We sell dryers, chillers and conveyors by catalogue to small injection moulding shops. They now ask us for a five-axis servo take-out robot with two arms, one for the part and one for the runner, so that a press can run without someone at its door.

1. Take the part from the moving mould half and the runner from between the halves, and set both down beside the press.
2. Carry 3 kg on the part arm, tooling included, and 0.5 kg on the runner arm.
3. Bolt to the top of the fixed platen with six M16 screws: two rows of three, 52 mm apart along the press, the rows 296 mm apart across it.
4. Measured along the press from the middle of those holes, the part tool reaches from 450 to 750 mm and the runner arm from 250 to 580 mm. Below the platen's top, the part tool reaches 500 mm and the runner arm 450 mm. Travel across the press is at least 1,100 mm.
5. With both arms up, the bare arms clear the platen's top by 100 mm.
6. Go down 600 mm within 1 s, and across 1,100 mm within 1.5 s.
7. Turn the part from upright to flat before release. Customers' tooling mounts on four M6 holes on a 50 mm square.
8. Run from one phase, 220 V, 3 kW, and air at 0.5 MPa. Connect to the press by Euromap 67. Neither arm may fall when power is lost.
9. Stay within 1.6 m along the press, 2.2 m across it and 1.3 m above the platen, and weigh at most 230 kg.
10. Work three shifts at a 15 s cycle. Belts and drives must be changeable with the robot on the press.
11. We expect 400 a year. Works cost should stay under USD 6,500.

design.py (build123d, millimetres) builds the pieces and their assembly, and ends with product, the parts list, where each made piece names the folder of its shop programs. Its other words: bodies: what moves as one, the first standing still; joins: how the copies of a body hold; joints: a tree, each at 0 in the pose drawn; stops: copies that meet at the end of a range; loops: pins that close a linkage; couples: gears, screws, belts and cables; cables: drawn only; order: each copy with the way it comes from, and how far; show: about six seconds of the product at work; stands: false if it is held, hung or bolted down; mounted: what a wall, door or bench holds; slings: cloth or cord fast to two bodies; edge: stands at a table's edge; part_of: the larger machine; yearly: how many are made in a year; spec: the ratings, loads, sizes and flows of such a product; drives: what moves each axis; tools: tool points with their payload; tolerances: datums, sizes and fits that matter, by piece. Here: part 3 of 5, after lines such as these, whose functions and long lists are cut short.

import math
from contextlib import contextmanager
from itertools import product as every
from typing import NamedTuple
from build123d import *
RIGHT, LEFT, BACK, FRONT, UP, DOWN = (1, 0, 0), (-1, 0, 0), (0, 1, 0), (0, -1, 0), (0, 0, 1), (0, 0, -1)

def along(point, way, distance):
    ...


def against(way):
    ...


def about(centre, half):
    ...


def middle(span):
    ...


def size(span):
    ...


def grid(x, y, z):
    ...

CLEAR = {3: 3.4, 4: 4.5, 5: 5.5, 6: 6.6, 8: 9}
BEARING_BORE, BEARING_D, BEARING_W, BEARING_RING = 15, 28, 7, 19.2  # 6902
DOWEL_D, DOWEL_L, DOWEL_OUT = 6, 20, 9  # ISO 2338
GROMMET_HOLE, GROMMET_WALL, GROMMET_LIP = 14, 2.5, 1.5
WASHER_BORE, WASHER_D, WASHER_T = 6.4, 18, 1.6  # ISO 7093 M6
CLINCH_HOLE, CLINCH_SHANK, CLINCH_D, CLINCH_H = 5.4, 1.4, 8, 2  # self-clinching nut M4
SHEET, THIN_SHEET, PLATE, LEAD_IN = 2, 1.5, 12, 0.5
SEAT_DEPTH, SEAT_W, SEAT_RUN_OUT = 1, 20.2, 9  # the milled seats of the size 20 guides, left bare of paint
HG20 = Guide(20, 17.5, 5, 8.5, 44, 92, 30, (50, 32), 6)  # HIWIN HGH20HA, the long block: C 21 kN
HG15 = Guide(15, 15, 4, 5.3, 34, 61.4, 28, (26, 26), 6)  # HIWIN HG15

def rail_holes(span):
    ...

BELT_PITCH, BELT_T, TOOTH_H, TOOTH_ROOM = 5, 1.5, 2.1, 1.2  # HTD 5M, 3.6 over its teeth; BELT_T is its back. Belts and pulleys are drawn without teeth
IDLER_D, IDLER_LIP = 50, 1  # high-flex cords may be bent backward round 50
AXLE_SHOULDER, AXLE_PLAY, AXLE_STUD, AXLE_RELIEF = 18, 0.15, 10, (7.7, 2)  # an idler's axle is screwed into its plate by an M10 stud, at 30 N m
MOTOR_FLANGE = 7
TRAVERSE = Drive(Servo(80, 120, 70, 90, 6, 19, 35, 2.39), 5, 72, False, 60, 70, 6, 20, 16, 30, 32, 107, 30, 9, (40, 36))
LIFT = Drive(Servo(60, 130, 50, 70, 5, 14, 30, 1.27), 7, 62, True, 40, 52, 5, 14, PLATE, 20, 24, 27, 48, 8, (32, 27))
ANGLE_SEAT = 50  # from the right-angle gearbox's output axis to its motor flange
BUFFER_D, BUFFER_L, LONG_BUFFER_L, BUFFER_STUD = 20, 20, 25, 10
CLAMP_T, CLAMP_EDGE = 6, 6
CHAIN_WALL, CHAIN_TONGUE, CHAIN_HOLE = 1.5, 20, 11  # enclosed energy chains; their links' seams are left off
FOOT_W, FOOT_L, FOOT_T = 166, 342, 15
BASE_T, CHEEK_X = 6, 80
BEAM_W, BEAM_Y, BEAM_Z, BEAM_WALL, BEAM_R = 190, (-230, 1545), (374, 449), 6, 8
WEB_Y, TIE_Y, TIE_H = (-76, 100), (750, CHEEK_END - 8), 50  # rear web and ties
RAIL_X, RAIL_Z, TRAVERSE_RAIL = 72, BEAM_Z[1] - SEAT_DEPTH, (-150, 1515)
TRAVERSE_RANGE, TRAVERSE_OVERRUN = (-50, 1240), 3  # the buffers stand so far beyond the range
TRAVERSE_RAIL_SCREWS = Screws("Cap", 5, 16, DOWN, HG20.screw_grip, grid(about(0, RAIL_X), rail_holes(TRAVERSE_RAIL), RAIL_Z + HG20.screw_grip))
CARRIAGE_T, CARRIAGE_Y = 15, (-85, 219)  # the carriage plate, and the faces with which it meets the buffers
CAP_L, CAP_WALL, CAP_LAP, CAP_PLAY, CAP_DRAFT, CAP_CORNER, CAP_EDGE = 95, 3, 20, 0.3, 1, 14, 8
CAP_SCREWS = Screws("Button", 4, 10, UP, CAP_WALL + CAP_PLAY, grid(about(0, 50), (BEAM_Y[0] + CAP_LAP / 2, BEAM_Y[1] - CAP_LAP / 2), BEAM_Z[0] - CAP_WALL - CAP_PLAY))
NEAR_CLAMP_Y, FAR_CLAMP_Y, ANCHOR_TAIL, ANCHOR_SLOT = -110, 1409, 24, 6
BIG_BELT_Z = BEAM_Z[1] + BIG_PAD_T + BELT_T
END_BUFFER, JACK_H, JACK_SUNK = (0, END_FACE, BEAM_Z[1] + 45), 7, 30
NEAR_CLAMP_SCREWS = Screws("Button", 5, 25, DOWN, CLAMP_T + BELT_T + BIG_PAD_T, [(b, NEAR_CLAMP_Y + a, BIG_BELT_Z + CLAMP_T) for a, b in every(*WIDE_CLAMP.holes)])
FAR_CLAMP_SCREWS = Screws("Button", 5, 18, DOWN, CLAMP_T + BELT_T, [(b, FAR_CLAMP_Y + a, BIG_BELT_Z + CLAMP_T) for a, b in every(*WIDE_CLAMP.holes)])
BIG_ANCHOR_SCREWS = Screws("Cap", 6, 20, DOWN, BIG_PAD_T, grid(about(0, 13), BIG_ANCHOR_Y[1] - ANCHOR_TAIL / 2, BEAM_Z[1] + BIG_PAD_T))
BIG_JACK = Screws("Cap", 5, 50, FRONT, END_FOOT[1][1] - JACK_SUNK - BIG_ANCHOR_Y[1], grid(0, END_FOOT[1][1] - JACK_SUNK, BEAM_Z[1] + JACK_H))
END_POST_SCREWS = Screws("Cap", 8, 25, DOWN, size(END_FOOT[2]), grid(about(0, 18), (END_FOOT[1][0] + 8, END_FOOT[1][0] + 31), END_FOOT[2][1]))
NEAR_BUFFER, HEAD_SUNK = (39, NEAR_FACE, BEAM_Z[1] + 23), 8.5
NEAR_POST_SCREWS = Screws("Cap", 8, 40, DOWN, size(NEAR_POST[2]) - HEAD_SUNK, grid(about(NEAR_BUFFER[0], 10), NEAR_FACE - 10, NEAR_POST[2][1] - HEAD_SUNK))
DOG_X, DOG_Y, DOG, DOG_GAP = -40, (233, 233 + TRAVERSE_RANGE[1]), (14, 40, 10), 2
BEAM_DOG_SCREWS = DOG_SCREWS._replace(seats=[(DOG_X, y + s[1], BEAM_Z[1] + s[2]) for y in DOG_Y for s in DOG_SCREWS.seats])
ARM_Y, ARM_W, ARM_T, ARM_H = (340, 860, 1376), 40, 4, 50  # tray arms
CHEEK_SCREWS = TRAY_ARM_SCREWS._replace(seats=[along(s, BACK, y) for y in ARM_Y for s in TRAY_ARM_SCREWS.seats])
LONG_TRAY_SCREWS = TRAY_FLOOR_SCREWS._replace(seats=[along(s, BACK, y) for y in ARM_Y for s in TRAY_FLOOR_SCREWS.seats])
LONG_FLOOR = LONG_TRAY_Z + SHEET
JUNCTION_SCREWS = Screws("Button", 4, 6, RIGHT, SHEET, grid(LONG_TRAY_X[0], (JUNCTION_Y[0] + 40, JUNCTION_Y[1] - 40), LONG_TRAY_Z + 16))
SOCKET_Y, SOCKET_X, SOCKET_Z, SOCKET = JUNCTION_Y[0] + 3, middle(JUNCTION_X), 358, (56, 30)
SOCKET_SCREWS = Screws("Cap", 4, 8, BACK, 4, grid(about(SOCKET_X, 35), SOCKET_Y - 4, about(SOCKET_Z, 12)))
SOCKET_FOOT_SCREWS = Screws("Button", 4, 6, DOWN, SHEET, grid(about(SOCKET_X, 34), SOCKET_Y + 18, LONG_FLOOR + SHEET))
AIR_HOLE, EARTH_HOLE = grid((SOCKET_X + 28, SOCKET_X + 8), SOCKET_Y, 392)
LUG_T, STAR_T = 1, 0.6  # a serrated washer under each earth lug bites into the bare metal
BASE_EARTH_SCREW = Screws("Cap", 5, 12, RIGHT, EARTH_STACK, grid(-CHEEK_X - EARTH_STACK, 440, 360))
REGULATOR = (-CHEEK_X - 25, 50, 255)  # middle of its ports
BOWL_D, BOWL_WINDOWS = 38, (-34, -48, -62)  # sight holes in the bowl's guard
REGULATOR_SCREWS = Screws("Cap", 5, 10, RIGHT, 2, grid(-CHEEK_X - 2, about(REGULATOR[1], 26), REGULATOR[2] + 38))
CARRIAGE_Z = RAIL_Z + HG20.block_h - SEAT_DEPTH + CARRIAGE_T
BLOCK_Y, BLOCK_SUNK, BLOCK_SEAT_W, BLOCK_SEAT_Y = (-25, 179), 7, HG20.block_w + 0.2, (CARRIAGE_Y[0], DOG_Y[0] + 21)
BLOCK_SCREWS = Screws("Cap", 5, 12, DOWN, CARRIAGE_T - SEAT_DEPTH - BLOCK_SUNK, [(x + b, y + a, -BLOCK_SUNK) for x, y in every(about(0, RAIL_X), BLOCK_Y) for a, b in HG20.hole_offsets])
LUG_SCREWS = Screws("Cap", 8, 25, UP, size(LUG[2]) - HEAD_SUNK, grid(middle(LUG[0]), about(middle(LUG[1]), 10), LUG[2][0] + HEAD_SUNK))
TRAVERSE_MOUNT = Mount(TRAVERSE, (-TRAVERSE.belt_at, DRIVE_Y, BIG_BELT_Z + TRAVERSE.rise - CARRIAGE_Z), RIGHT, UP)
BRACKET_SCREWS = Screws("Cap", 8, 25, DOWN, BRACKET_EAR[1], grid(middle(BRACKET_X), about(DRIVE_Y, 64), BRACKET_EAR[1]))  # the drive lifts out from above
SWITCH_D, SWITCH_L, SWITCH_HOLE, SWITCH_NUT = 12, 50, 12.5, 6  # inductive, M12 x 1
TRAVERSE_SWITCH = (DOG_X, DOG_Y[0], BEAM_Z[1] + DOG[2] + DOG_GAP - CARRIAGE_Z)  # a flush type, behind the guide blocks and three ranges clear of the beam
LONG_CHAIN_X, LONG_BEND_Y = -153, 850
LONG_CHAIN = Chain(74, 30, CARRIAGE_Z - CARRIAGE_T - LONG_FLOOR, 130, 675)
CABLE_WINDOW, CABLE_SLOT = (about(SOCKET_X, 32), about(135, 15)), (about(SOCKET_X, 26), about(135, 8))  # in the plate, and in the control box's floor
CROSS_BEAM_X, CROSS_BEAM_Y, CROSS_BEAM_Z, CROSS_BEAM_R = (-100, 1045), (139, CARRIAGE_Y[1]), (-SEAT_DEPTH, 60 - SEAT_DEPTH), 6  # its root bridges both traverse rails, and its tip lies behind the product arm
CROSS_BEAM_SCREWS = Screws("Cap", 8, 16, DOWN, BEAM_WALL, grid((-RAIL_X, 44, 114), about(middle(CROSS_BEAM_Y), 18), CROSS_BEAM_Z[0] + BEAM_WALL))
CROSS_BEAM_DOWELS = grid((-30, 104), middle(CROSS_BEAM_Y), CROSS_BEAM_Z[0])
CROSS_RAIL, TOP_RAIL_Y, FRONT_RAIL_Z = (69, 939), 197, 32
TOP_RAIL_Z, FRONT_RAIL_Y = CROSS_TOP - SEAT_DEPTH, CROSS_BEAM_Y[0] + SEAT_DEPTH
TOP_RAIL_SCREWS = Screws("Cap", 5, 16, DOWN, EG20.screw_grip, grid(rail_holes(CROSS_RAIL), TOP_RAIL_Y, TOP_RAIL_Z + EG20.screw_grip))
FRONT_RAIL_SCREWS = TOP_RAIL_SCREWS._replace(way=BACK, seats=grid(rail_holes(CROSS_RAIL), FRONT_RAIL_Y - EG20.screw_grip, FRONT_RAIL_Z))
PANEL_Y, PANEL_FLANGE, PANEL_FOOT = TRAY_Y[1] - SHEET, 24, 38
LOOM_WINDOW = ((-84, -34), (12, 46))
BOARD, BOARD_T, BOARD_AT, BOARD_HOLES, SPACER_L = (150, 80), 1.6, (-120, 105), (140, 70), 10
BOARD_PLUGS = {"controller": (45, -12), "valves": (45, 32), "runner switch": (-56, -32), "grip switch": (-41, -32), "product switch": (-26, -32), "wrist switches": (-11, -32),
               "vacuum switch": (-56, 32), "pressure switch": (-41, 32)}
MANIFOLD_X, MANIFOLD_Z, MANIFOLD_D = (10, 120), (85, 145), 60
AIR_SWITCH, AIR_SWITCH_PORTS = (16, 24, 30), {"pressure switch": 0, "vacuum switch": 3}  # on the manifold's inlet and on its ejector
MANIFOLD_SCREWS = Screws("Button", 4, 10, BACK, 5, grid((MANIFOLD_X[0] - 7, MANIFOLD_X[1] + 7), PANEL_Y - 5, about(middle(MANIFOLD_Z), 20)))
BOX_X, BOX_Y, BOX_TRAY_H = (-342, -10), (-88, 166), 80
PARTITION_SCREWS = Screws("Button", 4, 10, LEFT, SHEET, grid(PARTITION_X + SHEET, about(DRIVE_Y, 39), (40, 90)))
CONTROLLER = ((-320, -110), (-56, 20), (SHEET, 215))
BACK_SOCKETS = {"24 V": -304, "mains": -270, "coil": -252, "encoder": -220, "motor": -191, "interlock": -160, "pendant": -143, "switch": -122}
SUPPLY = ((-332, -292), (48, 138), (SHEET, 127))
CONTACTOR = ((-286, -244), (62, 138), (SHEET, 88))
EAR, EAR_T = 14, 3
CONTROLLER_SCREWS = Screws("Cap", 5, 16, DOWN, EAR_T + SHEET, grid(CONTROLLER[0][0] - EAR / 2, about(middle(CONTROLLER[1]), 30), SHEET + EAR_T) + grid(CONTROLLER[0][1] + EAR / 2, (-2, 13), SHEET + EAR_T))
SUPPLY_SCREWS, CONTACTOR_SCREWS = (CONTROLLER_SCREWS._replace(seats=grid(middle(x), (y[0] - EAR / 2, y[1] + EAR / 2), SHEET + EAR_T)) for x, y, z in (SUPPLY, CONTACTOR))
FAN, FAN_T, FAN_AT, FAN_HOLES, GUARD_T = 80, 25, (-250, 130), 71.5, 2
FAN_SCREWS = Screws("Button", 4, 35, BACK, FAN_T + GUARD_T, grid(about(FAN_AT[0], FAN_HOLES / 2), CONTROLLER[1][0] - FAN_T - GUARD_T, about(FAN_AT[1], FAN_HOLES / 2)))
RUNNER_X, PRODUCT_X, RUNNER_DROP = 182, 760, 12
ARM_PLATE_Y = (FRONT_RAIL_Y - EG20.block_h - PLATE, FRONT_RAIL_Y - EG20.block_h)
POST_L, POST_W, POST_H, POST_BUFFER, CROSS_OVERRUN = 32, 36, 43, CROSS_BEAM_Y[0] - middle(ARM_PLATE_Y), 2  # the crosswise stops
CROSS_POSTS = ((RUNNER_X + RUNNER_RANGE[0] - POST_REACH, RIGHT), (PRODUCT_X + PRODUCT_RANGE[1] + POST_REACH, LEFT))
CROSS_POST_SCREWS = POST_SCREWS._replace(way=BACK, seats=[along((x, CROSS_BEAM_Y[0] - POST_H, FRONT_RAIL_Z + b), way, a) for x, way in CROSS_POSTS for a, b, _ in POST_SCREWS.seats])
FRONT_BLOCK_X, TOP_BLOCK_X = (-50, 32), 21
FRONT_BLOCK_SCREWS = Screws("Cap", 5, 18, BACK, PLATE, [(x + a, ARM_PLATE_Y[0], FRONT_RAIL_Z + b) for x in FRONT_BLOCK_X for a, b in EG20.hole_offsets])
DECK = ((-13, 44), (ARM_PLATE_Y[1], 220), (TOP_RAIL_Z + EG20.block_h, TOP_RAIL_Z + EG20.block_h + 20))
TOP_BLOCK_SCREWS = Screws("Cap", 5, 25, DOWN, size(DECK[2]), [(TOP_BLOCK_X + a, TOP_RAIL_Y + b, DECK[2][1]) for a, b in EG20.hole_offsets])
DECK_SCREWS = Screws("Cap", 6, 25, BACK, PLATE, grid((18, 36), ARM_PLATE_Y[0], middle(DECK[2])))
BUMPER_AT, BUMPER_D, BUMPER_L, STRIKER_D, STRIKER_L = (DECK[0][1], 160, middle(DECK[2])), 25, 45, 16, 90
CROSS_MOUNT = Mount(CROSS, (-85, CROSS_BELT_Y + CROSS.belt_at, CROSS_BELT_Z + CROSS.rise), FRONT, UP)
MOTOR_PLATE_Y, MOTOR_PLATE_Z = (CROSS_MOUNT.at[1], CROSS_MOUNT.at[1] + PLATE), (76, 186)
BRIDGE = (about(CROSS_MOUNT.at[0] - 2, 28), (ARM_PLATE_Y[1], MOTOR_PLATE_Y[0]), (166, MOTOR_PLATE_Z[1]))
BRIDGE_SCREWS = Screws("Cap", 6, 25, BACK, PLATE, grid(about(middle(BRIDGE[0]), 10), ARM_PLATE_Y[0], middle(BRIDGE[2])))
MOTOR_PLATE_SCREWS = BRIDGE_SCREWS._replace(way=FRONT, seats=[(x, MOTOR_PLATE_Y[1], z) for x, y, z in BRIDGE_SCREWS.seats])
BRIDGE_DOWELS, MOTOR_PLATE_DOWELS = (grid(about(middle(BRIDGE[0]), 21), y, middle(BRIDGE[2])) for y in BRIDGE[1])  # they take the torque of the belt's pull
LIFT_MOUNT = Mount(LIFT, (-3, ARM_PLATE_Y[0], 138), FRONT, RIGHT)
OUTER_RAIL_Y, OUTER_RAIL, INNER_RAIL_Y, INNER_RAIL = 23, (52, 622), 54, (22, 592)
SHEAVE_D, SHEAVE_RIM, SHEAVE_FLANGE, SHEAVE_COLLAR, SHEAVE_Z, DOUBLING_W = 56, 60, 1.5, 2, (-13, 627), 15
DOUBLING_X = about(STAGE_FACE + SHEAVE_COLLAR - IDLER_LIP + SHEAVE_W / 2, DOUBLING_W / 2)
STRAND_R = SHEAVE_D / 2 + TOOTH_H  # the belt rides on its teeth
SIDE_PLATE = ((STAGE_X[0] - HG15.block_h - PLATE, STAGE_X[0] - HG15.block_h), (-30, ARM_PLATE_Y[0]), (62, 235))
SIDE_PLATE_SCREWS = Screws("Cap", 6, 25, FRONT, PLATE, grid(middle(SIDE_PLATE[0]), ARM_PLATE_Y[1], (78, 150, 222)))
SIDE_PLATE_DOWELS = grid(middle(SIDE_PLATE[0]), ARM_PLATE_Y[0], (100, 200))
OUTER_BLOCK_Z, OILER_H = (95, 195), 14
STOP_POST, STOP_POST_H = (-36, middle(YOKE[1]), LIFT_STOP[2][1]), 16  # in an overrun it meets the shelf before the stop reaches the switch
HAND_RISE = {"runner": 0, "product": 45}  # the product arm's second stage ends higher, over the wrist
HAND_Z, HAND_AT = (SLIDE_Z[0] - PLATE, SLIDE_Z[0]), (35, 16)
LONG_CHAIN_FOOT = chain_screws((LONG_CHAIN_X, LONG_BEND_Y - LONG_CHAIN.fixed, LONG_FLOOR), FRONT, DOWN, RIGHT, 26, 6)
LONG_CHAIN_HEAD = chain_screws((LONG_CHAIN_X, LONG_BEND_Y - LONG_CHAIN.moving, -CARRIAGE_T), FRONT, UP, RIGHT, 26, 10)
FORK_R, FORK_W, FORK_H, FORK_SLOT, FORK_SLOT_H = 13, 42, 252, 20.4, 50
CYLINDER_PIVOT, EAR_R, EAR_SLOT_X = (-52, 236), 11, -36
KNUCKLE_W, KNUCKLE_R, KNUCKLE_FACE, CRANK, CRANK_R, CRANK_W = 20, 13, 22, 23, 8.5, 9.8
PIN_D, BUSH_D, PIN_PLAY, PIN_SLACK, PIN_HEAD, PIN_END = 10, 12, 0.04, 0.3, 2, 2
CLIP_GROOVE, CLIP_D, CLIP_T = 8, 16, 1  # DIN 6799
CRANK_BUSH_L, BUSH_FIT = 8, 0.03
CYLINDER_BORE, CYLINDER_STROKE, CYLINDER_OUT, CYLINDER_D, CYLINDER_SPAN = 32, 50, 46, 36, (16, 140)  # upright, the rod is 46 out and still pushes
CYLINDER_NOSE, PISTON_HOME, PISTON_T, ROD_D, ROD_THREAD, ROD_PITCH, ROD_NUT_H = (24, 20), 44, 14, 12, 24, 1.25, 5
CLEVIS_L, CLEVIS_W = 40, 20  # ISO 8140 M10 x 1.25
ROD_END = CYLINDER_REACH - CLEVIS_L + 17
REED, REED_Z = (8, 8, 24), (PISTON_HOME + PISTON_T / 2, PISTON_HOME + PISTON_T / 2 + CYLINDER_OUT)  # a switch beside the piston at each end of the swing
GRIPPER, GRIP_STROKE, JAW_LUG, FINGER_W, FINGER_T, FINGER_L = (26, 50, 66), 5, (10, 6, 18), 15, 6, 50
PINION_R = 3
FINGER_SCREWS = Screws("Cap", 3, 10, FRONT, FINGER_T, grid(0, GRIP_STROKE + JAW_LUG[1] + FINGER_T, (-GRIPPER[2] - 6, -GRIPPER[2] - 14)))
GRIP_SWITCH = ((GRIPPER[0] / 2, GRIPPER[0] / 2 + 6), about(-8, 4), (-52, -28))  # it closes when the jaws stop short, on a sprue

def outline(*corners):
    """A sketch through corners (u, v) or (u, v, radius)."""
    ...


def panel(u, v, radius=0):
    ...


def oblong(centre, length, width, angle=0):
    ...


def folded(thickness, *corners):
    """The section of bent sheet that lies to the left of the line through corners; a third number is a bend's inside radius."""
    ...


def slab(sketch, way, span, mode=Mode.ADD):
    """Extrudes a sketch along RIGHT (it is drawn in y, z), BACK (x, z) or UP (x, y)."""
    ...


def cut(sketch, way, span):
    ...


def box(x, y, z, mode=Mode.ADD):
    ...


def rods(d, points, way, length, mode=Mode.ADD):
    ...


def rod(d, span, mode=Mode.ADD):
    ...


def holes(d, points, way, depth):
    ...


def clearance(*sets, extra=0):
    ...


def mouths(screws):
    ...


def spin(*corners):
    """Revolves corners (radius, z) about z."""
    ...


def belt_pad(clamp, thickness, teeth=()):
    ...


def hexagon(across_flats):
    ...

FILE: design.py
def make_clinch_nut():
    """Its origin is on the sheet's far face; the knurl that it is clinched by is left off."""
    with BuildPart() as nut:
        spin((2, -CLINCH_SHANK), (CLINCH_HOLE / 2, -CLINCH_SHANK), (CLINCH_HOLE / 2, 0), (CLINCH_D / 2, 0), (CLINCH_D / 2, CLINCH_H), (2, CLINCH_H))
    return nut.part


def make_nut(d, across_flats, high):
    with BuildPart() as nut:
        slab(hexagon(across_flats), UP, (0, high))
        rod(d, (0, high), Mode.SUBTRACT)
    return nut.part


def make_stop_post():
    with BuildPart() as post:
        slab(hexagon(10), UP, (0, STOP_POST_H))
        rod(6, (-BUFFER_STUD, 0))
    return post.part


def make_dowel():
    r, tip = DOWEL_D / 2, DOWEL_D / 10
    with BuildPart() as dowel:
        spin((0, 0), (r - tip, 0), (r, tip), (r, DOWEL_L - tip), (r - tip, DOWEL_L), (0, DOWEL_L))
    return dowel.part


def make_grommet():
    hole, lip = GROMMET_HOLE / 2, GROMMET_LIP
    with BuildPart() as grommet:
        spin((hole - GROMMET_WALL, -lip), (hole, -lip), (hole + lip, 0), (hole, 0), (hole, SHEET), (hole + lip, SHEET), (hole + lip, SHEET + lip), (hole - GROMMET_WALL, SHEET + lip))
    return grommet.part


def oblong_grommet(window, way, wall):
    """It lines a window through sheet; the narrow lip is the one that is pushed through."""
    def rim(grow):
        (left, right), (low, high) = window
        return panel((left - grow, right + grow), (low - grow, high + grow), 6 + grow)
    lips = [GROMMET_LIP * share for share in ((2, 0.5) if way == BACK else (0.5, 2))]
    with BuildPart() as grommet:
        slab(rim(lips[0]), way, (wall[0] - GROMMET_LIP, wall[0]))
        slab(rim(0), way, wall)
        slab(rim(lips[1]), way, (wall[1], wall[1] + GROMMET_LIP))
        cut(rim(-GROMMET_WALL), way, (wall[0] - GROMMET_LIP, wall[1] + GROMMET_LIP))
    return grommet.part


def make_loom_grommet():
    return oblong_grommet(LOOM_WINDOW, BACK, (PANEL_Y, BOX_Y[0] + SHEET))


def make_floor_grommet():
    return oblong_grommet(CABLE_SLOT, UP, (0, SHEET))


def ring(bore, outside, width):
    with BuildPart() as part:
        rod(outside, (0, width))
        rod(bore, (0, width), Mode.SUBTRACT)
    return part.part


def make_washer():
    return ring(WASHER_BORE, WASHER_D, WASHER_T)


def make_star_washer():
    """Its teeth are left off."""
    return ring(5.3, 10, STAR_T)


def make_inner_ring():
    return ring(BEARING_BORE, BEARING_RING, BEARING_W)


def make_outer_ring():
    return ring(BEARING_RING + 0.1, BEARING_D, BEARING_W)


def make_wrist_bush():
    return ring(PIN_D, BUSH_D + BUSH_FIT, KNUCKLE_W)


def make_crank_bush():
    return ring(PIN_D, BUSH_D + BUSH_FIT, CRANK_BUSH_L)


def make_clip():
    with BuildPart() as clip:
        rod(CLIP_D, (0, CLIP_T))
        rod(CLIP_GROOVE, (0, CLIP_T), Mode.SUBTRACT)
        box((0, CLIP_D), about(0, 0.42 * CLIP_GROOVE), (0, CLIP_T), Mode.SUBTRACT)
    return clip.part


def rail_section(guide, play=0):
    half, high = guide.rail_w / 2 + play, guide.rail_h + play
    side = [(half, 0), (half, 0.3 * high), (half - 2, 0.42 * high), (half - 2, 0.58 * high), (half, 0.7 * high), (half, high - 1), (half - 1, high)]
    return outline(*side, *[(-y, z) for y, z in side[::-1]])


def make_rail(guide, span):
    """Along x, from its middle."""
    seats = grid([p - middle(span) for p in rail_holes(span)], 0, guide.rail_h)
    with BuildPart() as rail:
        slab(rail_section(guide), RIGHT, about(0, size(span) / 2))
        holes(guide.screw + (0.5 if guide is HG15 else 1), seats, DOWN, guide.rail_h)
        holes(7.5 if guide is HG15 else 9.5, seats, DOWN, guide.sunk)
    return rail.part


def block_threads(guide):
    return [(a, b, guide.block_h) for a, b in guide.hole_offsets], DOWN, guide.thread_depth


def make_block(guide):
    with BuildPart() as block:
        box(about(0, guide.block_l / 2 - 10), about(0, guide.block_w / 2), (6, guide.block_h))
        box(about(0, guide.block_l / 2), about(0, guide.block_w / 2 - 0.5), (6, guide.block_h - 1))  # end caps and seals
        cut(rail_section(guide, 0.04), RIGHT, about(0, guide.block_l))
        holes(guide.screw, *block_threads(guide))
    return block.part


def make_oiler():
    with BuildPart() as oiler:
        slab(panel(about(0, HG15.block_w / 2 - 1), (6, HG15.block_h - 1), 3), RIGHT, (0, OILER_H))
        cut(rail_section(HG15, 0.1), RIGHT, (0, OILER_H))
        rods(8, [(OILER_H, 0, 21)], RIGHT, 14)
    return oiler.part


def make_belt_run(width, length):
    """Along x from its middle; its back is at z = 0."""
    with BuildPart() as belt:
        box(about(0, length / 2), about(0, width / 2), (-BELT_T, 0))
    return belt.part


def make_belt_loop(drive):
    """The bight that the drive lifts off the run, round both idlers and over the pulley. It stays with them, and is drawn closed at its foot."""
    inner, idler_r = drive.pulley_r + TOOTH_ROOM, IDLER_D / 2
    crown, idler = Vector(0, drive.rise - TOOTH_ROOM), Vector(drive.idler_gap, idler_r)
    normal = (idler - crown).normalized().rotate(Axis.Z, math.degrees(math.acos((inner + BELT_T + idler_r) / (idler - crown).length)))

    def bight(grow, foot):
        """What lies within the belt's face that is grow from its land."""
        leave, meet = crown + normal * (inner + grow), idler - normal * (idler_r + BELT_T - grow)
        corners = [(leave.X, leave.Y), (meet.X, meet.Y), (idler.X, idler.Y), (idler.X - 3, foot)]
        with BuildSketch() as side:
            add(outline(*corners, *[(-x, z) for x, z in corners[::-1]]))
            with Locations(crown):
                Circle(inner + grow)
            with Locations(*grid(about(0, idler.X), idler.Y, 0)):
                Circle(idler_r + BELT_T - grow, mode=Mode.SUBTRACT)
        return side.sketch
    with BuildPart() as belt:
        slab(bight(BELT_T, 0), BACK, about(0, drive.belt_w / 2))
        cut(bight(0, BELT_T / 2), BACK, about(0, drive.belt_w / 2))
    return belt.part


def make_doubling_belt():
    """Round the sheaves its teeth are drawn as one layer."""
    centre, span = (INNER_RAIL_Y, middle(SHEAVE_Z)), size(SHEAVE_Z)
    with BuildPart() as belt:
        slab(oblong(centre, span + 2 * (STRAND_R + BELT_T), 2 * (STRAND_R + BELT_T), 90), RIGHT, DOUBLING_X)
        cut(oblong(centre, span + SHEAVE_D, SHEAVE_D, 90), RIGHT, DOUBLING_X)
        box(DOUBLING_X, about(INNER_RAIL_Y, STRAND_R), SHEAVE_Z, Mode.SUBTRACT)
    return belt.part


def make_belt_clamp(clamp):
    return belt_pad(clamp, CLAMP_T)


def key(d, span, play=0, mode=Mode.ADD):
    """A DIN 6885 key on a shaft of diameter d, or its keyway."""
    width = 5 if d < 17 else 6
    box((0, d / 2 + 0.4 * width + 3 * play), about(0, width / 2 + play), span, mode)


def motor_corners(motor):
    return grid(about(0, motor.circle / 8 ** 0.5), about(0, motor.circle / 8 ** 0.5), 0)


def motor_sockets(motor):
    """Power and encoder sockets, in the motor's coordinates."""
    return [(motor.side / 2 + 12, 0, z - motor.length) for z in (42, 13)]


def octagon(side, corner):
    h = side / 2
    return outline(*[(sx * a, sy * b) for sx, sy, flip in ((1, 1, 0), (-1, 1, 1), (-1, -1, 0), (1, -1, 1)) for a, b in [(h, h - corner), (h - corner, h)][::1 - 2 * flip]])


def make_motor(motor):
    """The shaft leaves the flange, at z = 0, along +z."""
    cap = 24 - motor.length
    with BuildPart() as case:
        slab(octagon(motor.side, 3), UP, (cap, 0))
        slab(octagon(motor.side - 3, 0.27 * motor.side), UP, (-motor.length, cap))
        for x, y, z in motor_corners(motor):
            cut(panel(about(1.2 * x, 0.2 * abs(x) + motor.screw), about(1.2 * y, 0.2 * abs(y) + motor.screw), 4), UP, (cap, -MOTOR_FLANGE))
        rod(motor.pilot, (0, 3))
        for x, y, z in motor_sockets(motor):
            box((0, x), about(0, 9), about(z, 8))
        holes(CLEAR[motor.screw], motor_corners(motor), DOWN, MOTOR_FLANGE)
        rod(motor.shaft + 0.1, (cap - 10, 3), Mode.SUBTRACT)
        rod(0.55 * motor.side + 1, (cap + 11.9, -13.9), Mode.SUBTRACT)
    return case.part


def make_rotor(motor):
    cap = 24 - motor.length
    with BuildPart() as rotor:
        rod(motor.shaft, (cap - 9, motor.shaft_l))
        rod(0.55 * motor.side, (cap + 12, -14))
        key(motor.shaft, (8, motor.shaft_l))
    return rotor.part


def motor_seat(drive):
    """The motor's place in the gearbox's coordinates."""
    return Plane(origin=(ANGLE_SEAT, 0, -drive.gearbox_l / 2), z_dir=LEFT, x_dir=DOWN) if drive.angled else Plane.XY.offset(-drive.gearbox_l)


def gearbox_threads(drive):
    """Tapped holes, as (d, mouths, way, depth): in the output flange and in the motor flange."""
    seat, corner = motor_seat(drive), about(0, drive.circle / 8 ** 0.5)
    return [(drive.screw, grid(corner, corner, 0), DOWN, drive.screw + 5), (drive.motor.screw, [tuple(seat.from_local_coords(p)) for p in motor_corners(drive.motor)], tuple(seat.z_dir), 11)]


def sun_reach(drive):
    return ANGLE_SEAT - drive.shaft / 2 - 0.5 if drive.angled else drive.gearbox_l - 14


def wheel_span(drive):
    """The planet carrier, or the crown wheel: diameter and place along the output."""
    return (34, (6.5 - drive.gearbox_l / 2, -17)) if drive.angled else (0.65 * drive.motor.side, (-13.5, -7))


def make_gearbox(drive):
    """The output leaves the flange, at z = 0, along +z."""
    motor, seat, (wheel_d, wheel) = drive.motor, motor_seat(drive), wheel_span(drive)
    start, way = [tuple(seat.origin)], tuple(seat.z_dir)
    with BuildPart() as case:
        if drive.angled:
            slab(octagon(drive.gearbox_l, 3), UP, (-drive.gearbox_l, 0))
            rods(motor.side - 6, start, way, ANGLE_SEAT)
        else:
            rod(motor.side, (-drive.gearbox_l, 0))
        extrude(seat * octagon(motor.side, 3), amount=14, dir=way)
        rod(drive.pilot, (0, 3))
        holes(motor.pilot, start, way, 3.5)
        holes(motor.shaft + 13, start, way, motor.shaft_l + 2.1)
        holes(12.2, start, way, sun_reach(drive) + 1)
        rod(wheel_d + 1, (wheel[0] - 0.1, wheel[1] + 0.1), Mode.SUBTRACT)
        rod(drive.shaft + 0.1, (11 - drive.gearbox_l if drive.angled else wheel[0], 3), Mode.SUBTRACT)
        for thread in gearbox_threads(drive):
            holes(*thread)
    return case.part


def make_gearbox_input(drive):
    """In the motor's coordinates: the keyed hub and the sun or bevel pinion, without its teeth."""
    motor = drive.motor
    with BuildPart() as hub:
        rod(motor.shaft + 12, (4, motor.shaft_l + 2))
        rod(12, (motor.shaft_l, sun_reach(drive)))
        rod(motor.shaft, (4, motor.shaft_l), Mode.SUBTRACT)
        key(motor.shaft, (4, motor.shaft_l), 0.01, Mode.SUBTRACT)
    return hub.part


def make_gearbox_output(drive):
    (wheel_d, wheel), end = wheel_span(drive), drive.plate + drive.belt_at + drive.belt_w / 2 + 2
    with BuildPart() as output:
        rod(wheel_d, wheel)
        rod(drive.shaft, (12 - drive.gearbox_l if drive.angled else wheel[0], end))
        key(drive.shaft, (end - drive.belt_w - 2, end))
    return output.part


def make_pulley(drive):
    """From its middle; the set screw stands opposite the keyway."""
    half = drive.belt_w / 2 + 0.5
    with BuildPart() as pulley:
        rod(2 * drive.pulley_r, about(0, half))
        for span in ((-half - 1.5, -half), (half, half + 1.5)):
            rod(2 * drive.pulley_r + 7, span)
        rod(drive.shaft, about(0, half + 2), Mode.SUBTRACT)
        key(drive.shaft, about(0, half + 2), 0.01, Mode.SUBTRACT)
        holes(5, [(0, 0, 0)], LEFT, drive.pulley_r + 1)
    return pulley.part


def make_buffer(d, length, thread=6):
    with BuildPart() as buffer:
        spin((0, -BUFFER_STUD), (thread / 2, -BUFFER_STUD), (thread / 2, 0), (d / 2, 0), (d / 2, length, 4), (0, length))
    return buffer.part


def make_switch():
    """The sensing face is at z = 0."""
    with BuildPart() as switch:
        rod(SWITCH_D, (0, SWITCH_L))
    return switch.part


def make_chain(chain, foot, head, head_shift=0):
    """The bend's centre is the origin and its crown points to +x; the fixed run lies at -z, the moving run at +z."""
    r, half, wall = chain.across / 2, chain.width / 2, CHAIN_WALL

    def band(outer, thick):
        return folded(thick, (-chain.fixed, -outer), (outer, -outer, outer - thick - 0.01), (outer, outer, outer - thick - 0.01), (-chain.moving, outer))
    with BuildPart() as duct:
        slab(band(r, chain.thick), BACK, about(0, half))
        cut(band(r - wall, chain.thick - 2 * wall), BACK, about(0, half - wall))
        for run, side, screws, shift in ((chain.fixed, -1, foot, 0), (chain.moving, 1, head, head_shift)):
            box((-run - CHAIN_TONGUE, -run), about(0, half), (side * r, side * (r - wall)))
            holes(CLEAR[4], grid(-run - CHAIN_HOLE, about(shift, math.dist(*screws.seats) / 2), side * r), (0, 0, -side), wall)
    return duct.part


def make_base_socket():
    with BuildPart() as socket:
        slab(panel(about(SOCKET_X, 41), about(SOCKET_Z, 20), 4), BACK, (SOCKET_Y - 4, SOCKET_Y))
        slab(panel(about(SOCKET_X, SOCKET[0] / 2), about(SOCKET_Z, SOCKET[1] / 2), 3), BACK, (SOCKET_Y - 28, SOCKET_Y + 22))
        cut(panel(about(SOCKET_X, SOCKET[0] / 2 - 3), about(SOCKET_Z, SOCKET[1] / 2 - 3), 2), BACK, (SOCKET_Y - 28, SOCKET_Y - 14))
        clearance(SOCKET_SCREWS)
    return socket.part


def make_regulator():
    x, y, z = REGULATOR
    with BuildPart() as unit:
        slab(panel(about(x, 20), about(y, 20), 4), UP, about(z, 17))
        rods(BOWL_D, [(x, y, z - 78)], UP, 62)
        fillet(unit.edges().sort_by(Axis.Z)[0], 10)
        for way in [tuple(Vector(FRONT).rotate(Axis.Z, angle)) for angle in (-30, 90, 210)]:
            holes(6, [along((x, y, z + below), way, BOWL_D / 2 - 2) for below in BOWL_WINDOWS], way, 2)
        rods(28, [(x, y, z)], UP, 62)
        rods(14, [(x, y - 20, z)], FRONT, 14)
        box((-CHEEK_X - 2, -CHEEK_X), about(y, 34), (z + 10, z + 47))
        box((x, -CHEEK_X), about(y, 18), (z + 14, z + 17))
        clearance(REGULATOR_SCREWS)
        holes(12, [(x, y + 20, z)], FRONT, 9)
        holes(8, [(x, y, z - 78)], UP, 7)
    return unit.part


def make_drain():
    with BuildPart() as drain:
        spin((0, -16), (4, -16), (6.5, -12), (6.5, 0), (4, 0), (4, 6), (0, 6))
    return drain.part


def make_air_cock():
    """Along z from its shoulder; the side port points to -x."""
    with BuildPart() as cock:
        rod(12, (-8, 0))
        slab(octagon(22, 5), UP, (0, 40))
        slab(oblong((0, 30), 44, 12, 90), RIGHT, (11, 15))
        holes(12, [(-11, 0, 20)], RIGHT, 9)
    return cock.part


def make_air_coupler():
    with BuildPart() as coupler:
        spin((0, -8), (6, -8), (6, 0), (7, 0), (7, 18), (11, 18), (11, 38), (4, 38), (4, 26), (0, 26))
    return coupler.part


def eared_box(room, screws):
    x, y, z = room
    with BuildPart() as unit:
        slab(panel(x, y, 3), UP, z)
        for px, py, pz in screws.seats:
            box(about(px, EAR / 2 + (1 if px < x[0] or px > x[1] else 0)), about(py, EAR / 2 + 1), (z[0], pz))
        clearance(screws)
    return unit.part


def side_socket(row, column):
    return CONTROLLER[0][1] + 8, -18 - 22 * column, 90 + 22 * row


def back_socket(name):
    return BACK_SOCKETS[name], CONTROLLER[1][1] + 8, CONTROLLER[2][1] - 25


def make_controller():
    right, (front, back), high = CONTROLLER[0][1], CONTROLLER[1], CONTROLLER[2][1]
    with BuildPart() as unit:
        add(eared_box(CONTROLLER, CONTROLLER_SCREWS))
        for k in range(7):
            box(about(FAN_AT[0] + 9 * (k - 3), 2.5), (front, front + 30), (FAN_AT[1] - 36, high), Mode.SUBTRACT)  # the heat sink's air ways
        for x, y, z in [side_socket(row, column) for column in (0, 1) for row in range(4 + column)]:
            box((right, x), about(y, 8), about(z, 7))
        for x, y, z in map(back_socket, BACK_SOCKETS):
            box(about(x, 7), (back, y), about(z, 8))
        holes(4, mouths(FAN_SCREWS), BACK, 10)
    return unit.part


def make_supply():
    return eared_box(SUPPLY, SUPPLY_SCREWS)


def make_contactor():
    return eared_box(CONTACTOR, CONTACTOR_SCREWS)


def make_earth_lug():
    with BuildPart() as lug:
        rod(10, (0, 1))
        box(about(0, 2.5), (-12, 0), (0, 1))
        rods(5, [(0, -9, 2.5)], FRONT, 9)
        rod(5.3, (0, 1), Mode.SUBTRACT)
    return lug.part


def make_fan():
    span, centre = (CONTROLLER[1][0] - FAN_T, CONTROLLER[1][0]), [(FAN_AT[0], CONTROLLER[1][0], FAN_AT[1])]
    with BuildPart() as fan:
        slab(panel(about(FAN_AT[0], FAN / 2), about(FAN_AT[1], FAN / 2), 4), BACK, span)
        holes(FAN - 4, centre, FRONT, FAN_T)
        rods(32, centre, FRONT, FAN_T - 2)
        box(about(FAN_AT[0], FAN / 2), (span[1] - 4, span[1]), about(FAN_AT[1], 2))
        box(about(FAN_AT[0], 2), (span[1] - 4, span[1]), about(FAN_AT[1], FAN / 2))
        clearance(FAN_SCREWS)
    return fan.part


def make_fan_guard():
    """Rings on a cross, with gaps of 4."""
    face = CONTROLLER[1][0] - FAN_T
    with BuildSketch() as grille:
        add(panel(about(0, FAN / 2), about(0, FAN / 2), 4))
        for r in range(FAN // 2 - 2, 10, -6):
            Circle(r, mode=Mode.SUBTRACT)
            Circle(r - 4)
        Rectangle(FAN, 3)
        Rectangle(3, FAN)
    with BuildPart() as guard:
        slab(Pos(*FAN_AT) * grille.sketch, BACK, (face - GUARD_T, face))
        clearance(FAN_SCREWS)
    return guard.part


def manifold_port(k):
    return MANIFOLD_X[0] + 10 + 18 * k, PANEL_Y - MANIFOLD_D + 14, MANIFOLD_Z[0] - 8


def make_manifold():
    with BuildPart() as manifold:
        box((MANIFOLD_X[0] - 14, MANIFOLD_X[1] + 14), (PANEL_Y - 5, PANEL_Y), MANIFOLD_Z)
        box(MANIFOLD_X, (PANEL_Y - 24, PANEL_Y), MANIFOLD_Z)
        for k in range(6):
            box(about(manifold_port(k)[0], 8), (PANEL_Y - MANIFOLD_D, PANEL_Y), MANIFOLD_Z)
        rods(12, [manifold_port(k) for k in range(6)], UP, 8)
        clearance(MANIFOLD_SCREWS)
    return manifold.part


def air_switch_plug(name):
    return manifold_port(AIR_SWITCH_PORTS[name])[0], PANEL_Y - MANIFOLD_D - AIR_SWITCH[1], BOARD_AT[1] + BOARD_PLUGS[name][1]


def make_air_switch():
    """From the socket in its face, which looks to the front."""
    wide, deep, high = AIR_SWITCH
    with BuildPart() as switch:
        slab(panel(about(0, wide / 2), (6 - high, 6), 2), BACK, (0, deep))
    return switch.part


def cylinder_ports():
    return [(0, CYLINDER_D / 2 + 8, z) for z in (CYLINDER_SPAN[0] + 8, CYLINDER_SPAN[1] - 8)]


def make_wrist_cylinder():
    """From its rear pivot, along z."""
    (rear, front), (nose_d, nose_l) = CYLINDER_SPAN, CYLINDER_NOSE
    with BuildPart() as barrel:
        rods(2 * EAR_R, [(0, -CLEVIS_W / 2, 0)], BACK, CLEVIS_W)
        box(about(0, EAR_R), about(0, CLEVIS_W / 2), (0, rear))
        rod(CYLINDER_D, CYLINDER_SPAN)
        rod(nose_d, (front, front + nose_l))
        rods(9, cylinder_ports(), FRONT, 10)
        rod(CYLINDER_BORE, (PISTON_HOME, PISTON_HOME + PISTON_T + CYLINDER_STROKE), Mode.SUBTRACT)
        rod(ROD_D + 0.06, (PISTON_HOME, front + nose_l), Mode.SUBTRACT)
        holes(PIN_D, [(0, -CLEVIS_W / 2, 0)], BACK, CLEVIS_W)
    return barrel.part


def make_wrist_switch():
    """A reed switch on its band; from the middle of the band."""
    wide, high, long = REED
    with BuildPart() as switch:
        rod(CYLINDER_D + 1.2, about(0, 4))
        box(about(0, wide / 2), (CYLINDER_D / 2 - 1, CYLINDER_D / 2 + high), about(0, long / 2))
        rod(CYLINDER_D, about(0, long / 2), Mode.SUBTRACT)
    return switch.part


def make_wrist_rod():
    back = PISTON_HOME + CYLINDER_OUT
    with BuildPart() as piston:
        rod(CYLINDER_BORE - 0.1, (back, back + PISTON_T))
        rod(ROD_D, (back, ROD_END - ROD_THREAD))
        rod(PIN_D, (back, ROD_END))
    return piston.part


def make_clevis():
    """From its pin; the thread is toward -z."""
    half, throat = CLEVIS_W / 2, -CLEVIS_L / 2
    with BuildPart() as clevis:
        slab(outline((-half, -CLEVIS_L), (half, -CLEVIS_L), (half, 12, 7), (-half, 12, 7)), BACK, about(0, half))
        box(about(0, half), about(0, half / 2), (throat, 12), Mode.SUBTRACT)
        rod(PIN_D, (-CLEVIS_L, throat), Mode.SUBTRACT)
        holes(PIN_D, [(0, -half, 0)], BACK, CLEVIS_W)
    return clevis.part


def make_vacuum_coupler():
    """A push-in elbow, along z from its shoulder: the tube comes in along -x, the suction frame's hose plugs in along z."""
    with BuildPart() as coupler:
        rod(5, (-5, 0))
        rod(10, (0, 20))
        rods(9, [(0, 0, 9)], RIGHT, 14)
        rod(4, (14, 20), Mode.SUBTRACT)
    return coupler.part


def gripper_ports():
    return [(GRIPPER[0] / 2 + 8, 12, z) for z in (-34, -48)]


def make_gripper():
    wide, long, high = GRIPPER
    with BuildPart() as body:
        slab(panel(about(0, wide / 2), about(0, long / 2), 2), UP, (-high, 0))
        rods(9, gripper_ports(), LEFT, 9)
        box(about(0, 8.05), about(0, long / 2), (3 - high, 9.1 - high), Mode.SUBTRACT)
        box(about(0, JAW_LUG[0] / 2 + 0.05), about(0, long / 2), (-high, 3 - high), Mode.SUBTRACT)
        rod(3.1, (9 - high, 14 - high), Mode.SUBTRACT)
        rod(5.1, (13.95 - high, 16.05 - high), Mode.SUBTRACT)
        holes(5, grid(0, about(0, 11), 0), DOWN, 15)
    return body.part


def make_grip_switch():
    with BuildPart() as switch:
        box(*GRIP_SWITCH)
    return switch.part


def make_gripper_pinion():
    high = GRIPPER[2]
    with BuildPart() as pinion:
        spin(*[(r, z - high) for r, z in ((0, 3.5), (PINION_R, 3.5), (PINION_R, 9), (1.5, 9), (1.5, 14), (2.5, 14), (2.5, 16), (0, 16))])
    return pinion.part


def make_gripper_jaw():
    """The jaw on the +y side, open; its rack lies beside the pinion."""
    high, lug = GRIPPER[2], (GRIP_STROKE, GRIP_STROKE + JAW_LUG[1])
    with BuildPart() as jaw:
        box((PINION_R + 0.05, 8), (-8, 20), (3.05 - high, 9.05 - high))
        box((PINION_R + 0.05, JAW_LUG[0] / 2), lug, (-high, 3.05 - high))
        box(about(0, JAW_LUG[0] / 2), lug, (-high - JAW_LUG[2], 3 - high))
        holes(3, mouths(FINGER_SCREWS), FRONT, JAW_LUG[1])
    return jaw.part


# ================================================================ places, in the order of assembly
class Frame(NamedTuple):
    """Where a sub-assembly's coordinates lie; hand -1 is the mirror image in x."""
    origin: tuple
    hand: int = 1

    def way(self, w):
        return self.hand * w[0], w[1], w[2]

    def point(self, p):
        return along(self.origin, self.way(p), 1)

    def seat(self, p, z_way, x_way=None):
        return Plane(origin=self.point(p), z_dir=self.way(z_way), x_dir=x_way and self.way(x_way)).location

    @property
    def place(self):
        return Pos(*self.origin)

    def turned(self, axis, span):
        """A piece that is symmetric about its own middle plane serves the other hand when it is turned over."""
        if self.hand > 0:
            return self.place
        return self.place * {"x": Pos(-sum(span), 0, 0), "y": Pos(0, sum(span), 0) * Rot(0, 0, 180), "z": Pos(0, 0, sum(span)) * Rot(0, 180, 0)}[axis]

    def lowered(self, by):
        return self._replace(origin=along(self.origin, DOWN, by))


BASE, CAR = Frame((0, 0, 0)), Frame((0, 0, CARRIAGE_Z))
ARMS = {"runner": Frame((RUNNER_X, 0, CARRIAGE_Z)), "product": Frame((PRODUCT_X, 0, CARRIAGE_Z), -1)}
DROP = {"runner": RUNNER_DROP, "product": 0}
STAGES = {arm: frame.lowered(DROP[arm]) for arm, frame in ARMS.items()}
SLIDES = {arm: frame.lowered(2 * DROP[arm]) for arm, frame in ARMS.items()}
HANDS = {arm: frame.lowered(-HAND_RISE[arm]) for arm, frame in SLIDES.items()}
WRIST = Frame(HANDS["product"].point((*HAND_AT, HAND_Z[0] - FORK_H)))
GRIP = Frame(HANDS["runner"].point((*HAND_AT, HAND_Z[0])))

PLACES, BODIES, JOINS, JOINTS, LOOPS, COUPLES, STOPS, DRIVES, SLINGS, ORDER, PLUGS, BELTED = {}, {"frame": []}, [], [], [], [], [], [], [], [], {}, {}
benches = [ORDER]


def new(piece, body, *places):
    names = []
    for place in places:
        PLACES.setdefault(piece, []).append(place)
        names.append(f"{piece}-{len(PLACES[piece])}")
    BODIES.setdefault(body, []).extend(names)
    return names


def put(names, way=None, travel=60, **more):
    benches[-1].append({"put": names, **({"from": list(way), "travel": travel} if way else {}), **more})
    return names


def screw_name(head, d, length):
    """Short screws stretch too little to stay tight by themselves."""
    return f"{head} screw M{d}x{length}" + " with lock patch" * (length <= 3 * d)


def screw(body, frame, *sets, travel=0, piece=None):
    for s in sets:
        put(new(piece or screw_name(s.head, s.d, s.length), body, *[frame.seat(p, against(s.way)) for p in s.seats]), frame.way(against(s.way)), travel or s.length + 8)


@contextmanager
def group(name, way=None, travel=60, **more):
    benches.append([])
    yield
    steps = benches.pop()
    benches[-1].append({"group": name, "steps": steps})
    put(["@" + name], way, travel, **more)


def joint(name, kind, on, moves, at, axis, span=None, **more):
    JOINTS.append({"name": name, "type": kind, "on": on, "moves": moves, "at": list(at), "axis": list(axis), **({"range": list(span)} if span else {}), **more})


def fit_wheel(name, wheel, carrier, frame, at, out, collar, pin_l, studded=False):
    """An idler or sheave with its two bearings, on its axle; an axle with a stud is screwed in first."""
    seat, way = frame.seat(at, out), frame.way(out)
    axle = new(wheel + " axle", carrier, seat)
    if studded:
        put(axle, way, 20)
    with group(name, way, pin_l + 10):
        roller_copy = put(new(wheel, name, seat))
        for z, side in ((collar, against(way)), (pin_l - AXLE_PLAY - BEARING_W, way)):
            outer = new("Bearing outer ring", name, seat * Pos(0, 0, z))
            put(outer + new("Bearing inner ring", carrier, seat * Pos(0, 0, z)), side, 12)
            JOINS.append([outer[0], roller_copy[0], "press"])
        if not studded:
            put(axle, against(way), pin_l + 5)
    put(new("Washer", carrier, seat * Pos(0, 0, pin_l)), way, 10)
    joint(name, "hinge", carrier, name, frame.point(at), way)
    return roller_copy[0]


def fit_drive(axis, kind, carrier, frame, mount, top):
    """Gearbox, motor and pulley."""
    drive, out = mount.drive, frame.way(mount.out)
    rotor, pulley = axis + " rotor", axis + " pulley"
    flange = frame.seat(along(mount.at, mount.out, -drive.plate), mount.out, top)
    seat = flange * motor_seat(drive).location
    shaft_way = tuple(round(v) for v in Plane(seat).z_dir)
    gears = new(kind + " gearbox", carrier, flange) + new(kind + " gearbox input", rotor, seat) + new(kind + " gearbox output", pulley, flange)
    put(gears, against(out), 80)
    screw(carrier, frame, mount.gearbox_screws)
    motor = put(new(kind + " motor", carrier, seat) + new(kind + " rotor", rotor, seat), against(shaft_way), 50)
    put(new(screw_name("Cap", drive.motor.screw, 16), carrier, *[seat * Pos(x, y, -MOTOR_FLANGE) * Rot(180, 0, 0) for x, y, z in motor_corners(drive.motor)]), against(shaft_way), drive.motor.length + 20)
    hub = flange * Pos(0, 0, drive.plate + drive.belt_at)
    wheel = put(new("Wide pulley" if drive is TRAVERSE else "Pulley", pulley, hub), out, drive.belt_w + 10)
    put(new("Pulley set screw", pulley, hub * Pos(-drive.shaft / 2 - 8, 0, 0) * Rot(0, -90, 0)), against(frame.way(top)), 25)
    joint(pulley, "hinge", carrier, pulley, frame.point(mount.at), out)
    joint(rotor, "hinge", carrier, rotor, tuple(seat.position), shaft_way)
    run_way = tuple(Vector(mount.out).cross(Vector(mount.rise)))
    # Run and loop are one belt: the run is drawn straight from clamp to clamp, and the loop that the drive lifts off it stays with the drive
    BELTED[axis] = wheel + new(kind + " belt loop", carrier, frame.seat(mount.spot(-drive.rise, 0, drive.belt_at), mount.rise, run_way))
    COUPLES.append({"follows": rotor, "drive": pulley, "ratio": drive.ratio, "between": gears[1:], "unit": True})
    DRIVES.append({"joint": axis, "by": motor, "rated": drive.newtons, "peak": 3 * drive.newtons, "speed": drive.speed, "brake": drive is LIFT})
    PLUGS[axis] = [tuple((seat * Pos(*p)).position) for p in motor_sockets(drive.motor)]


def fit_idlers(axis, carrier, frame, mount):
    """They run on the belt's back."""
    drive, (wheel, loop) = mount.drive, BELTED[axis]
    for k, at in enumerate(mount.idlers, 1):
        idler_copy = fit_wheel(f"{axis} idler {k}", "Wide idler" if drive is TRAVERSE else "Idler", carrier, frame, at, mount.out, drive.collar, drive.pin_l, studded=True)
        COUPLES.append({"follows": f"{axis} idler {k}", "drive": axis + " pulley", "between": [idler_copy, wheel], "belt": loop, "crossed": True})
    screw(carrier, frame, mount.idler_screws)


def belt_drive(axis, run, **more):
    """The pulley's teeth take the belt along by teeth x BELT_PITCH a turn. Returns the loop."""
    wheel, loop = BELTED[axis]
    COUPLES.append({"follows": axis + " pulley", "drive": axis, "between": [wheel, run], "belt": loop, **more})
    return [loop]


def fit_sheet(piece, body, frame, sets, way=None, travel=60, **more):
    """A sheet piece, with a self-clinching nut for each screw of sets."""
    with group(piece.lower() + " with nuts", way, travel, **more):
        sheet = put(new(piece, body, frame.place))
        for s in sets:
            for nut in put(new("Clinch nut", body, *[frame.seat(along(p, s.way, SHEET), s.way) for p in mouths(s)]), frame.way(s.way), 6):
                JOINS.append([nut, *sheet, "press"])  # the sheet flows into the nut's knurl and undercut
    return sheet


def fit_dowels(body, frame, points, way, plate):
    for dowel in put(new("Dowel", body, *[frame.seat(along(p, way, DOWEL_OUT - DOWEL_L), way) for p in points]), frame.way(way), DOWEL_L):
        JOINS.append([dowel, plate, "press"])


def fit_grommet(piece, body, place, way, sheet):
    JOINS.append([*put(new(piece, body, place), way, 20), *sheet, "snap"])


def fit_buffer(piece, body, frame, at, way):
    return put(new(piece, body, frame.seat(at, way)), frame.way(way), BUFFER_STUD + 2)


def fit_earth_lug(body, frame, at, way, turn):
    put(new("Star washer", body, frame.seat(at, way)), way, 20)
    put(new("Earth lug", body, frame.seat(along(at, way, STAR_T), way, turn)), way, 20)


def fit_switch(piece, body, frame, face, plate):
    put(new(piece, body, frame.seat(face, UP)), UP, SWITCH_L)
    for z, way in ((plate[1], UP), (plate[0] - SWITCH_NUT, DOWN)):
        put(new("Switch nut", body, frame.seat((*face[:2], z), UP, RIGHT)), way, SWITCH_L)


def fit_clamp(piece, belt, body, seat, way):
    JOINS.append([*put(new(piece, body, seat), way, 30), belt, "clamp"])


def fit_chain(piece, fixed, moving, place, foot, head):
    chain = put(new(piece, fixed, place), in_place="threaded")
    screw(fixed, *foot)
    screw(moving, *head)
    SLINGS.append([chain[0], fixed, moving])


def fit_base():
    """One MAG weldment; then the chain tray and the air set."""
    foot = put(new("Base foot", "frame", BASE.place))
    webs = put(new("Base web", "frame", *[Pos(0, y, FOOT_T) for y in WEB_Y]), UP, 100)
    left = put(new("Left cheek", "frame", BASE.place), LEFT, 100)
    ties = put(new("Cheek tie", "frame", *[Pos(0, y, BEAM_Z[0]) for y in TIE_Y]), RIGHT, 200)
    right = put(new("Right cheek", "frame", BASE.place), RIGHT, 100)
    beam = put(new("Traverse beam", "frame", BASE.place), UP, 100)
    JOINS.extend([a, b, "weld"] for a, b in [*every(left + right, foot + webs + ties + beam), *every(webs, foot)])
    put(new("Tray arm", "frame", *[Pos(0, y, 0) for y in ARM_Y]), LEFT, 60)
    screw("frame", BASE, CHEEK_SCREWS)
    fit_sheet("Traverse tray", "frame", BASE, (SOCKET_FOOT_SCREWS, LONG_CHAIN_FOOT), UP, 160)
    screw("frame", BASE, LONG_TRAY_SCREWS)
    socket_plate = fit_sheet("Socket plate", "frame", BASE, [SOCKET_SCREWS], UP, 140)
    screw("frame", BASE, SOCKET_FOOT_SCREWS)
    for hole in (AIR_HOLE, EARTH_HOLE):
        fit_grommet("Grommet", "frame", BASE.seat(along(hole, BACK, SHEET), FRONT), FRONT, socket_plate)
    fit_earth_lug("frame", BASE, *mouths(BASE_EARTH_SCREW), LEFT, DOWN)
    screw("frame", BASE, BASE_EARTH_SCREW, piece="Earth screw")
    put(new("Base socket", "frame", BASE.place), FRONT, 60)
    screw("frame", BASE, SOCKET_SCREWS)
    x, y, z = REGULATOR
    put(new("Filter regulator", "frame", BASE.place), LEFT, 60)
    screw("frame", BASE, REGULATOR_SCREWS)
    put(new("Drain", "frame", Pos(x, y, z - 78)), DOWN, 20)
    put(new("Air cock", "frame", BASE.seat((x, y + 20, z), BACK, UP)), BACK, 20)
    put(new("Air coupler", "frame", BASE.seat((x, y + 40, z - 11), DOWN)), DOWN, 20)

def fit_traverse():
    top = BEAM_Z[1]
    put(new("Traverse rail", "frame", *[BASE.seat((x, middle(TRAVERSE_RAIL), RAIL_Z), UP, BACK) for x in about(0, RAIL_X)]), UP)
    screw("frame", BASE, TRAVERSE_RAIL_SCREWS)
    put(new("Switch dog", "frame", *[Pos(DOG_X, y, top) for y in DOG_Y]), UP)
    screw("frame", BASE, BEAM_DOG_SCREWS)
    for y in BLOCK_Y[::-1]:
        put(new("Long guide block 20", "carriage", *[BASE.seat((x, y, RAIL_Z), UP, BACK) for x in about(0, RAIL_X)]), FRONT, y - TRAVERSE_RAIL[0] + 180)
    with group("carriage", UP, 80):
        put(new("Carriage plate", "carriage", CAR.place))
        put(new("Striker lug", "carriage", CAR.place), DOWN)
        screw("carriage", CAR, LUG_SCREWS)
        with group("traverse drive", UP, 80):
            put(new("Traverse motor plate", "carriage", CAR.place))
            fit_drive("traverse", "Traverse", "carriage", CAR, TRAVERSE_MOUNT, UP)
            fit_idlers("traverse", "carriage", CAR, TRAVERSE_MOUNT)
        screw("carriage", CAR, BRACKET_SCREWS)
        fit_switch("Traverse switch", "carriage", CAR, TRAVERSE_SWITCH, (-CARRIAGE_T, -SEAT_DEPTH))
    screw("carriage", CAR, BLOCK_SCREWS)
    put(new("Near post", "frame", BASE.place), UP)
    screw("frame", BASE, NEAR_POST_SCREWS)
    fit_buffer("Traverse buffer", "frame", BASE, NEAR_BUFFER, BACK)
    put(new("Traverse belt pad", "frame", BASE.seat((0, NEAR_CLAMP_Y, top), UP, BACK)), UP)
    put(new("Traverse belt anchor", "frame", BASE.place), UP)
    screw("frame", BASE, BIG_ANCHOR_SCREWS)
    put(new("End post", "frame", BASE.place), UP)
    screw("frame", BASE, END_POST_SCREWS, BIG_JACK)
    belt = new("Traverse belt", "frame", BASE.seat((0, middle(TRAVERSE_BELT), BIG_BELT_Z), UP, BACK))
    put(belt + belt_drive("traverse", *belt), in_place="threaded")
    for y in (NEAR_CLAMP_Y, FAR_CLAMP_Y):
        fit_clamp("Wide belt clamp", belt[0], "frame", BASE.seat((0, y, BIG_BELT_Z), UP, BACK), UP)
    screw("frame", BASE, NEAR_CLAMP_SCREWS, FAR_CLAMP_SCREWS)
    fit_buffer("Traverse buffer", "frame", BASE, END_BUFFER, FRONT)
    put(new("Beam cap", "frame", Pos(0, BEAM_Y[0] + CAP_LAP, middle(BEAM_Z))), FRONT)
    put(new("Beam cap", "frame", Pos(0, BEAM_Y[1] - CAP_LAP, middle(BEAM_Z)) * Rot(0, 0, 180)), BACK)
    screw("frame", BASE, CAP_SCREWS)
    fit_chain("Traverse chain", "frame", "carriage", BASE.seat((LONG_CHAIN_X, LONG_BEND_Y, LONG_FLOOR + LONG_CHAIN.across / 2), UP, BACK), (BASE, LONG_CHAIN_FOOT), (CAR, LONG_CHAIN_HEAD))
    fit_sheet("Junction cover", "frame", BASE, [JUNCTION_SCREWS], FRONT, 260)
    screw("frame", BASE, JUNCTION_SCREWS)
    joint("traverse", "slide", "frame", "carriage", (RAIL_X, BLOCK_Y[0], RAIL_Z + HG20.rail_h), BACK, TRAVERSE_RANGE)


def fit_crosswise_beam():
    fit_dowels("carriage", CAR, CROSS_BEAM_DOWELS, UP, "Carriage plate-1")
    with group("crosswise beam", UP, 120):
        beam = put(new("Crosswise beam", "carriage", CAR.place))
        JOINS.extend([*beam, *put(new(plate, "carriage", CAR.place), way), "weld"] for plate, way in (("Beam end plate", RIGHT), ("Beam root plate", LEFT)))
    screw("carriage", CAR, CROSS_BEAM_SCREWS)
    put(new("Partition", "carriage", CAR.place), UP, 160)
    screw("carriage", CAR, PARTITION_SCREWS)
    put(new("Crosswise rail", "carriage", CAR.seat((middle(CROSS_RAIL), TOP_RAIL_Y, TOP_RAIL_Z), UP, RIGHT)), UP)
    put(new("Crosswise rail", "carriage", CAR.seat((middle(CROSS_RAIL), FRONT_RAIL_Y, FRONT_RAIL_Z), FRONT, RIGHT)), FRONT, 40)
    screw("carriage", CAR, TOP_RAIL_SCREWS, FRONT_RAIL_SCREWS)
    for arm, frame in ARMS.items():
        seats = [frame.seat((x, FRONT_RAIL_Y, FRONT_RAIL_Z), FRONT, RIGHT) for x in FRONT_BLOCK_X] + [frame.seat((TOP_BLOCK_X, TOP_RAIL_Y, TOP_RAIL_Z), UP, RIGHT)]
        for seat in sorted(seats, key=lambda s: s.position.X):
            put(new("Guide block 20", arm + " carriage", seat), RIGHT, CROSS_BEAM_X[1] + 60 - seat.position.X)
    for x, way in CROSS_POSTS:
        with group(f"crosswise stop at {x:.0f}", FRONT, 40):
            put(new("Buffer post", "carriage", CAR.seat((x, CROSS_BEAM_Y[0], FRONT_RAIL_Z), FRONT, way)))
            fit_buffer("Long buffer", "carriage", CAR, (x, CROSS_BEAM_Y[0] - POST_BUFFER, FRONT_RAIL_Z), way)
    screw("carriage", CAR, CROSS_POST_SCREWS)


def fit_arm_carriage(arm):
    frame, body = ARMS[arm], arm + " carriage"
    put(new("Deck", body, frame.turned("z", DECK[2])), UP)
    screw(body, frame, TOP_BLOCK_SCREWS)
    put(new("Striker" if arm == "runner" else "Arm bumper", body, frame.seat(BUMPER_AT, RIGHT)), frame.way(RIGHT), 20)
    with group(body, UP, 260):
        plate, = put(new("Arm plate", body, frame.turned("y", ARM_PLATE_Y)))
        fit_dowels(body, frame, SIDE_PLATE_DOWELS, FRONT, plate)
        fit_dowels(body, frame, BRIDGE_DOWELS, BACK, plate)
        fit_drive(arm + " lift", "Lift", body, frame, LIFT_MOUNT, UP)
        put(new("Side plate", body, frame.turned("x", SIDE_PLATE[0])), FRONT)
        screw(body, frame, SIDE_PLATE_SCREWS)
        with group(arm + " crosswise drive", BACK, 120):
            fit_dowels(body, frame, MOTOR_PLATE_DOWELS, FRONT, *put(new("Crosswise motor plate", body, frame.turned("y", MOTOR_PLATE_Y))))
            put(new("Bridge", body, frame.turned("z", BRIDGE[2])), FRONT)
            screw(body, frame, MOTOR_PLATE_SCREWS)
            fit_drive(arm + " crosswise", "Crosswise", body, frame, CROSS_MOUNT, UP if arm == "product" else LEFT)
            fit_idlers(arm + " crosswise", body, frame, CROSS_MOUNT)
        screw(body, frame, BRIDGE_SCREWS)
    screw(body, frame, FRONT_BLOCK_SCREWS, DECK_SCREWS)
    fit_idlers(arm + " lift", body, frame, LIFT_MOUNT)
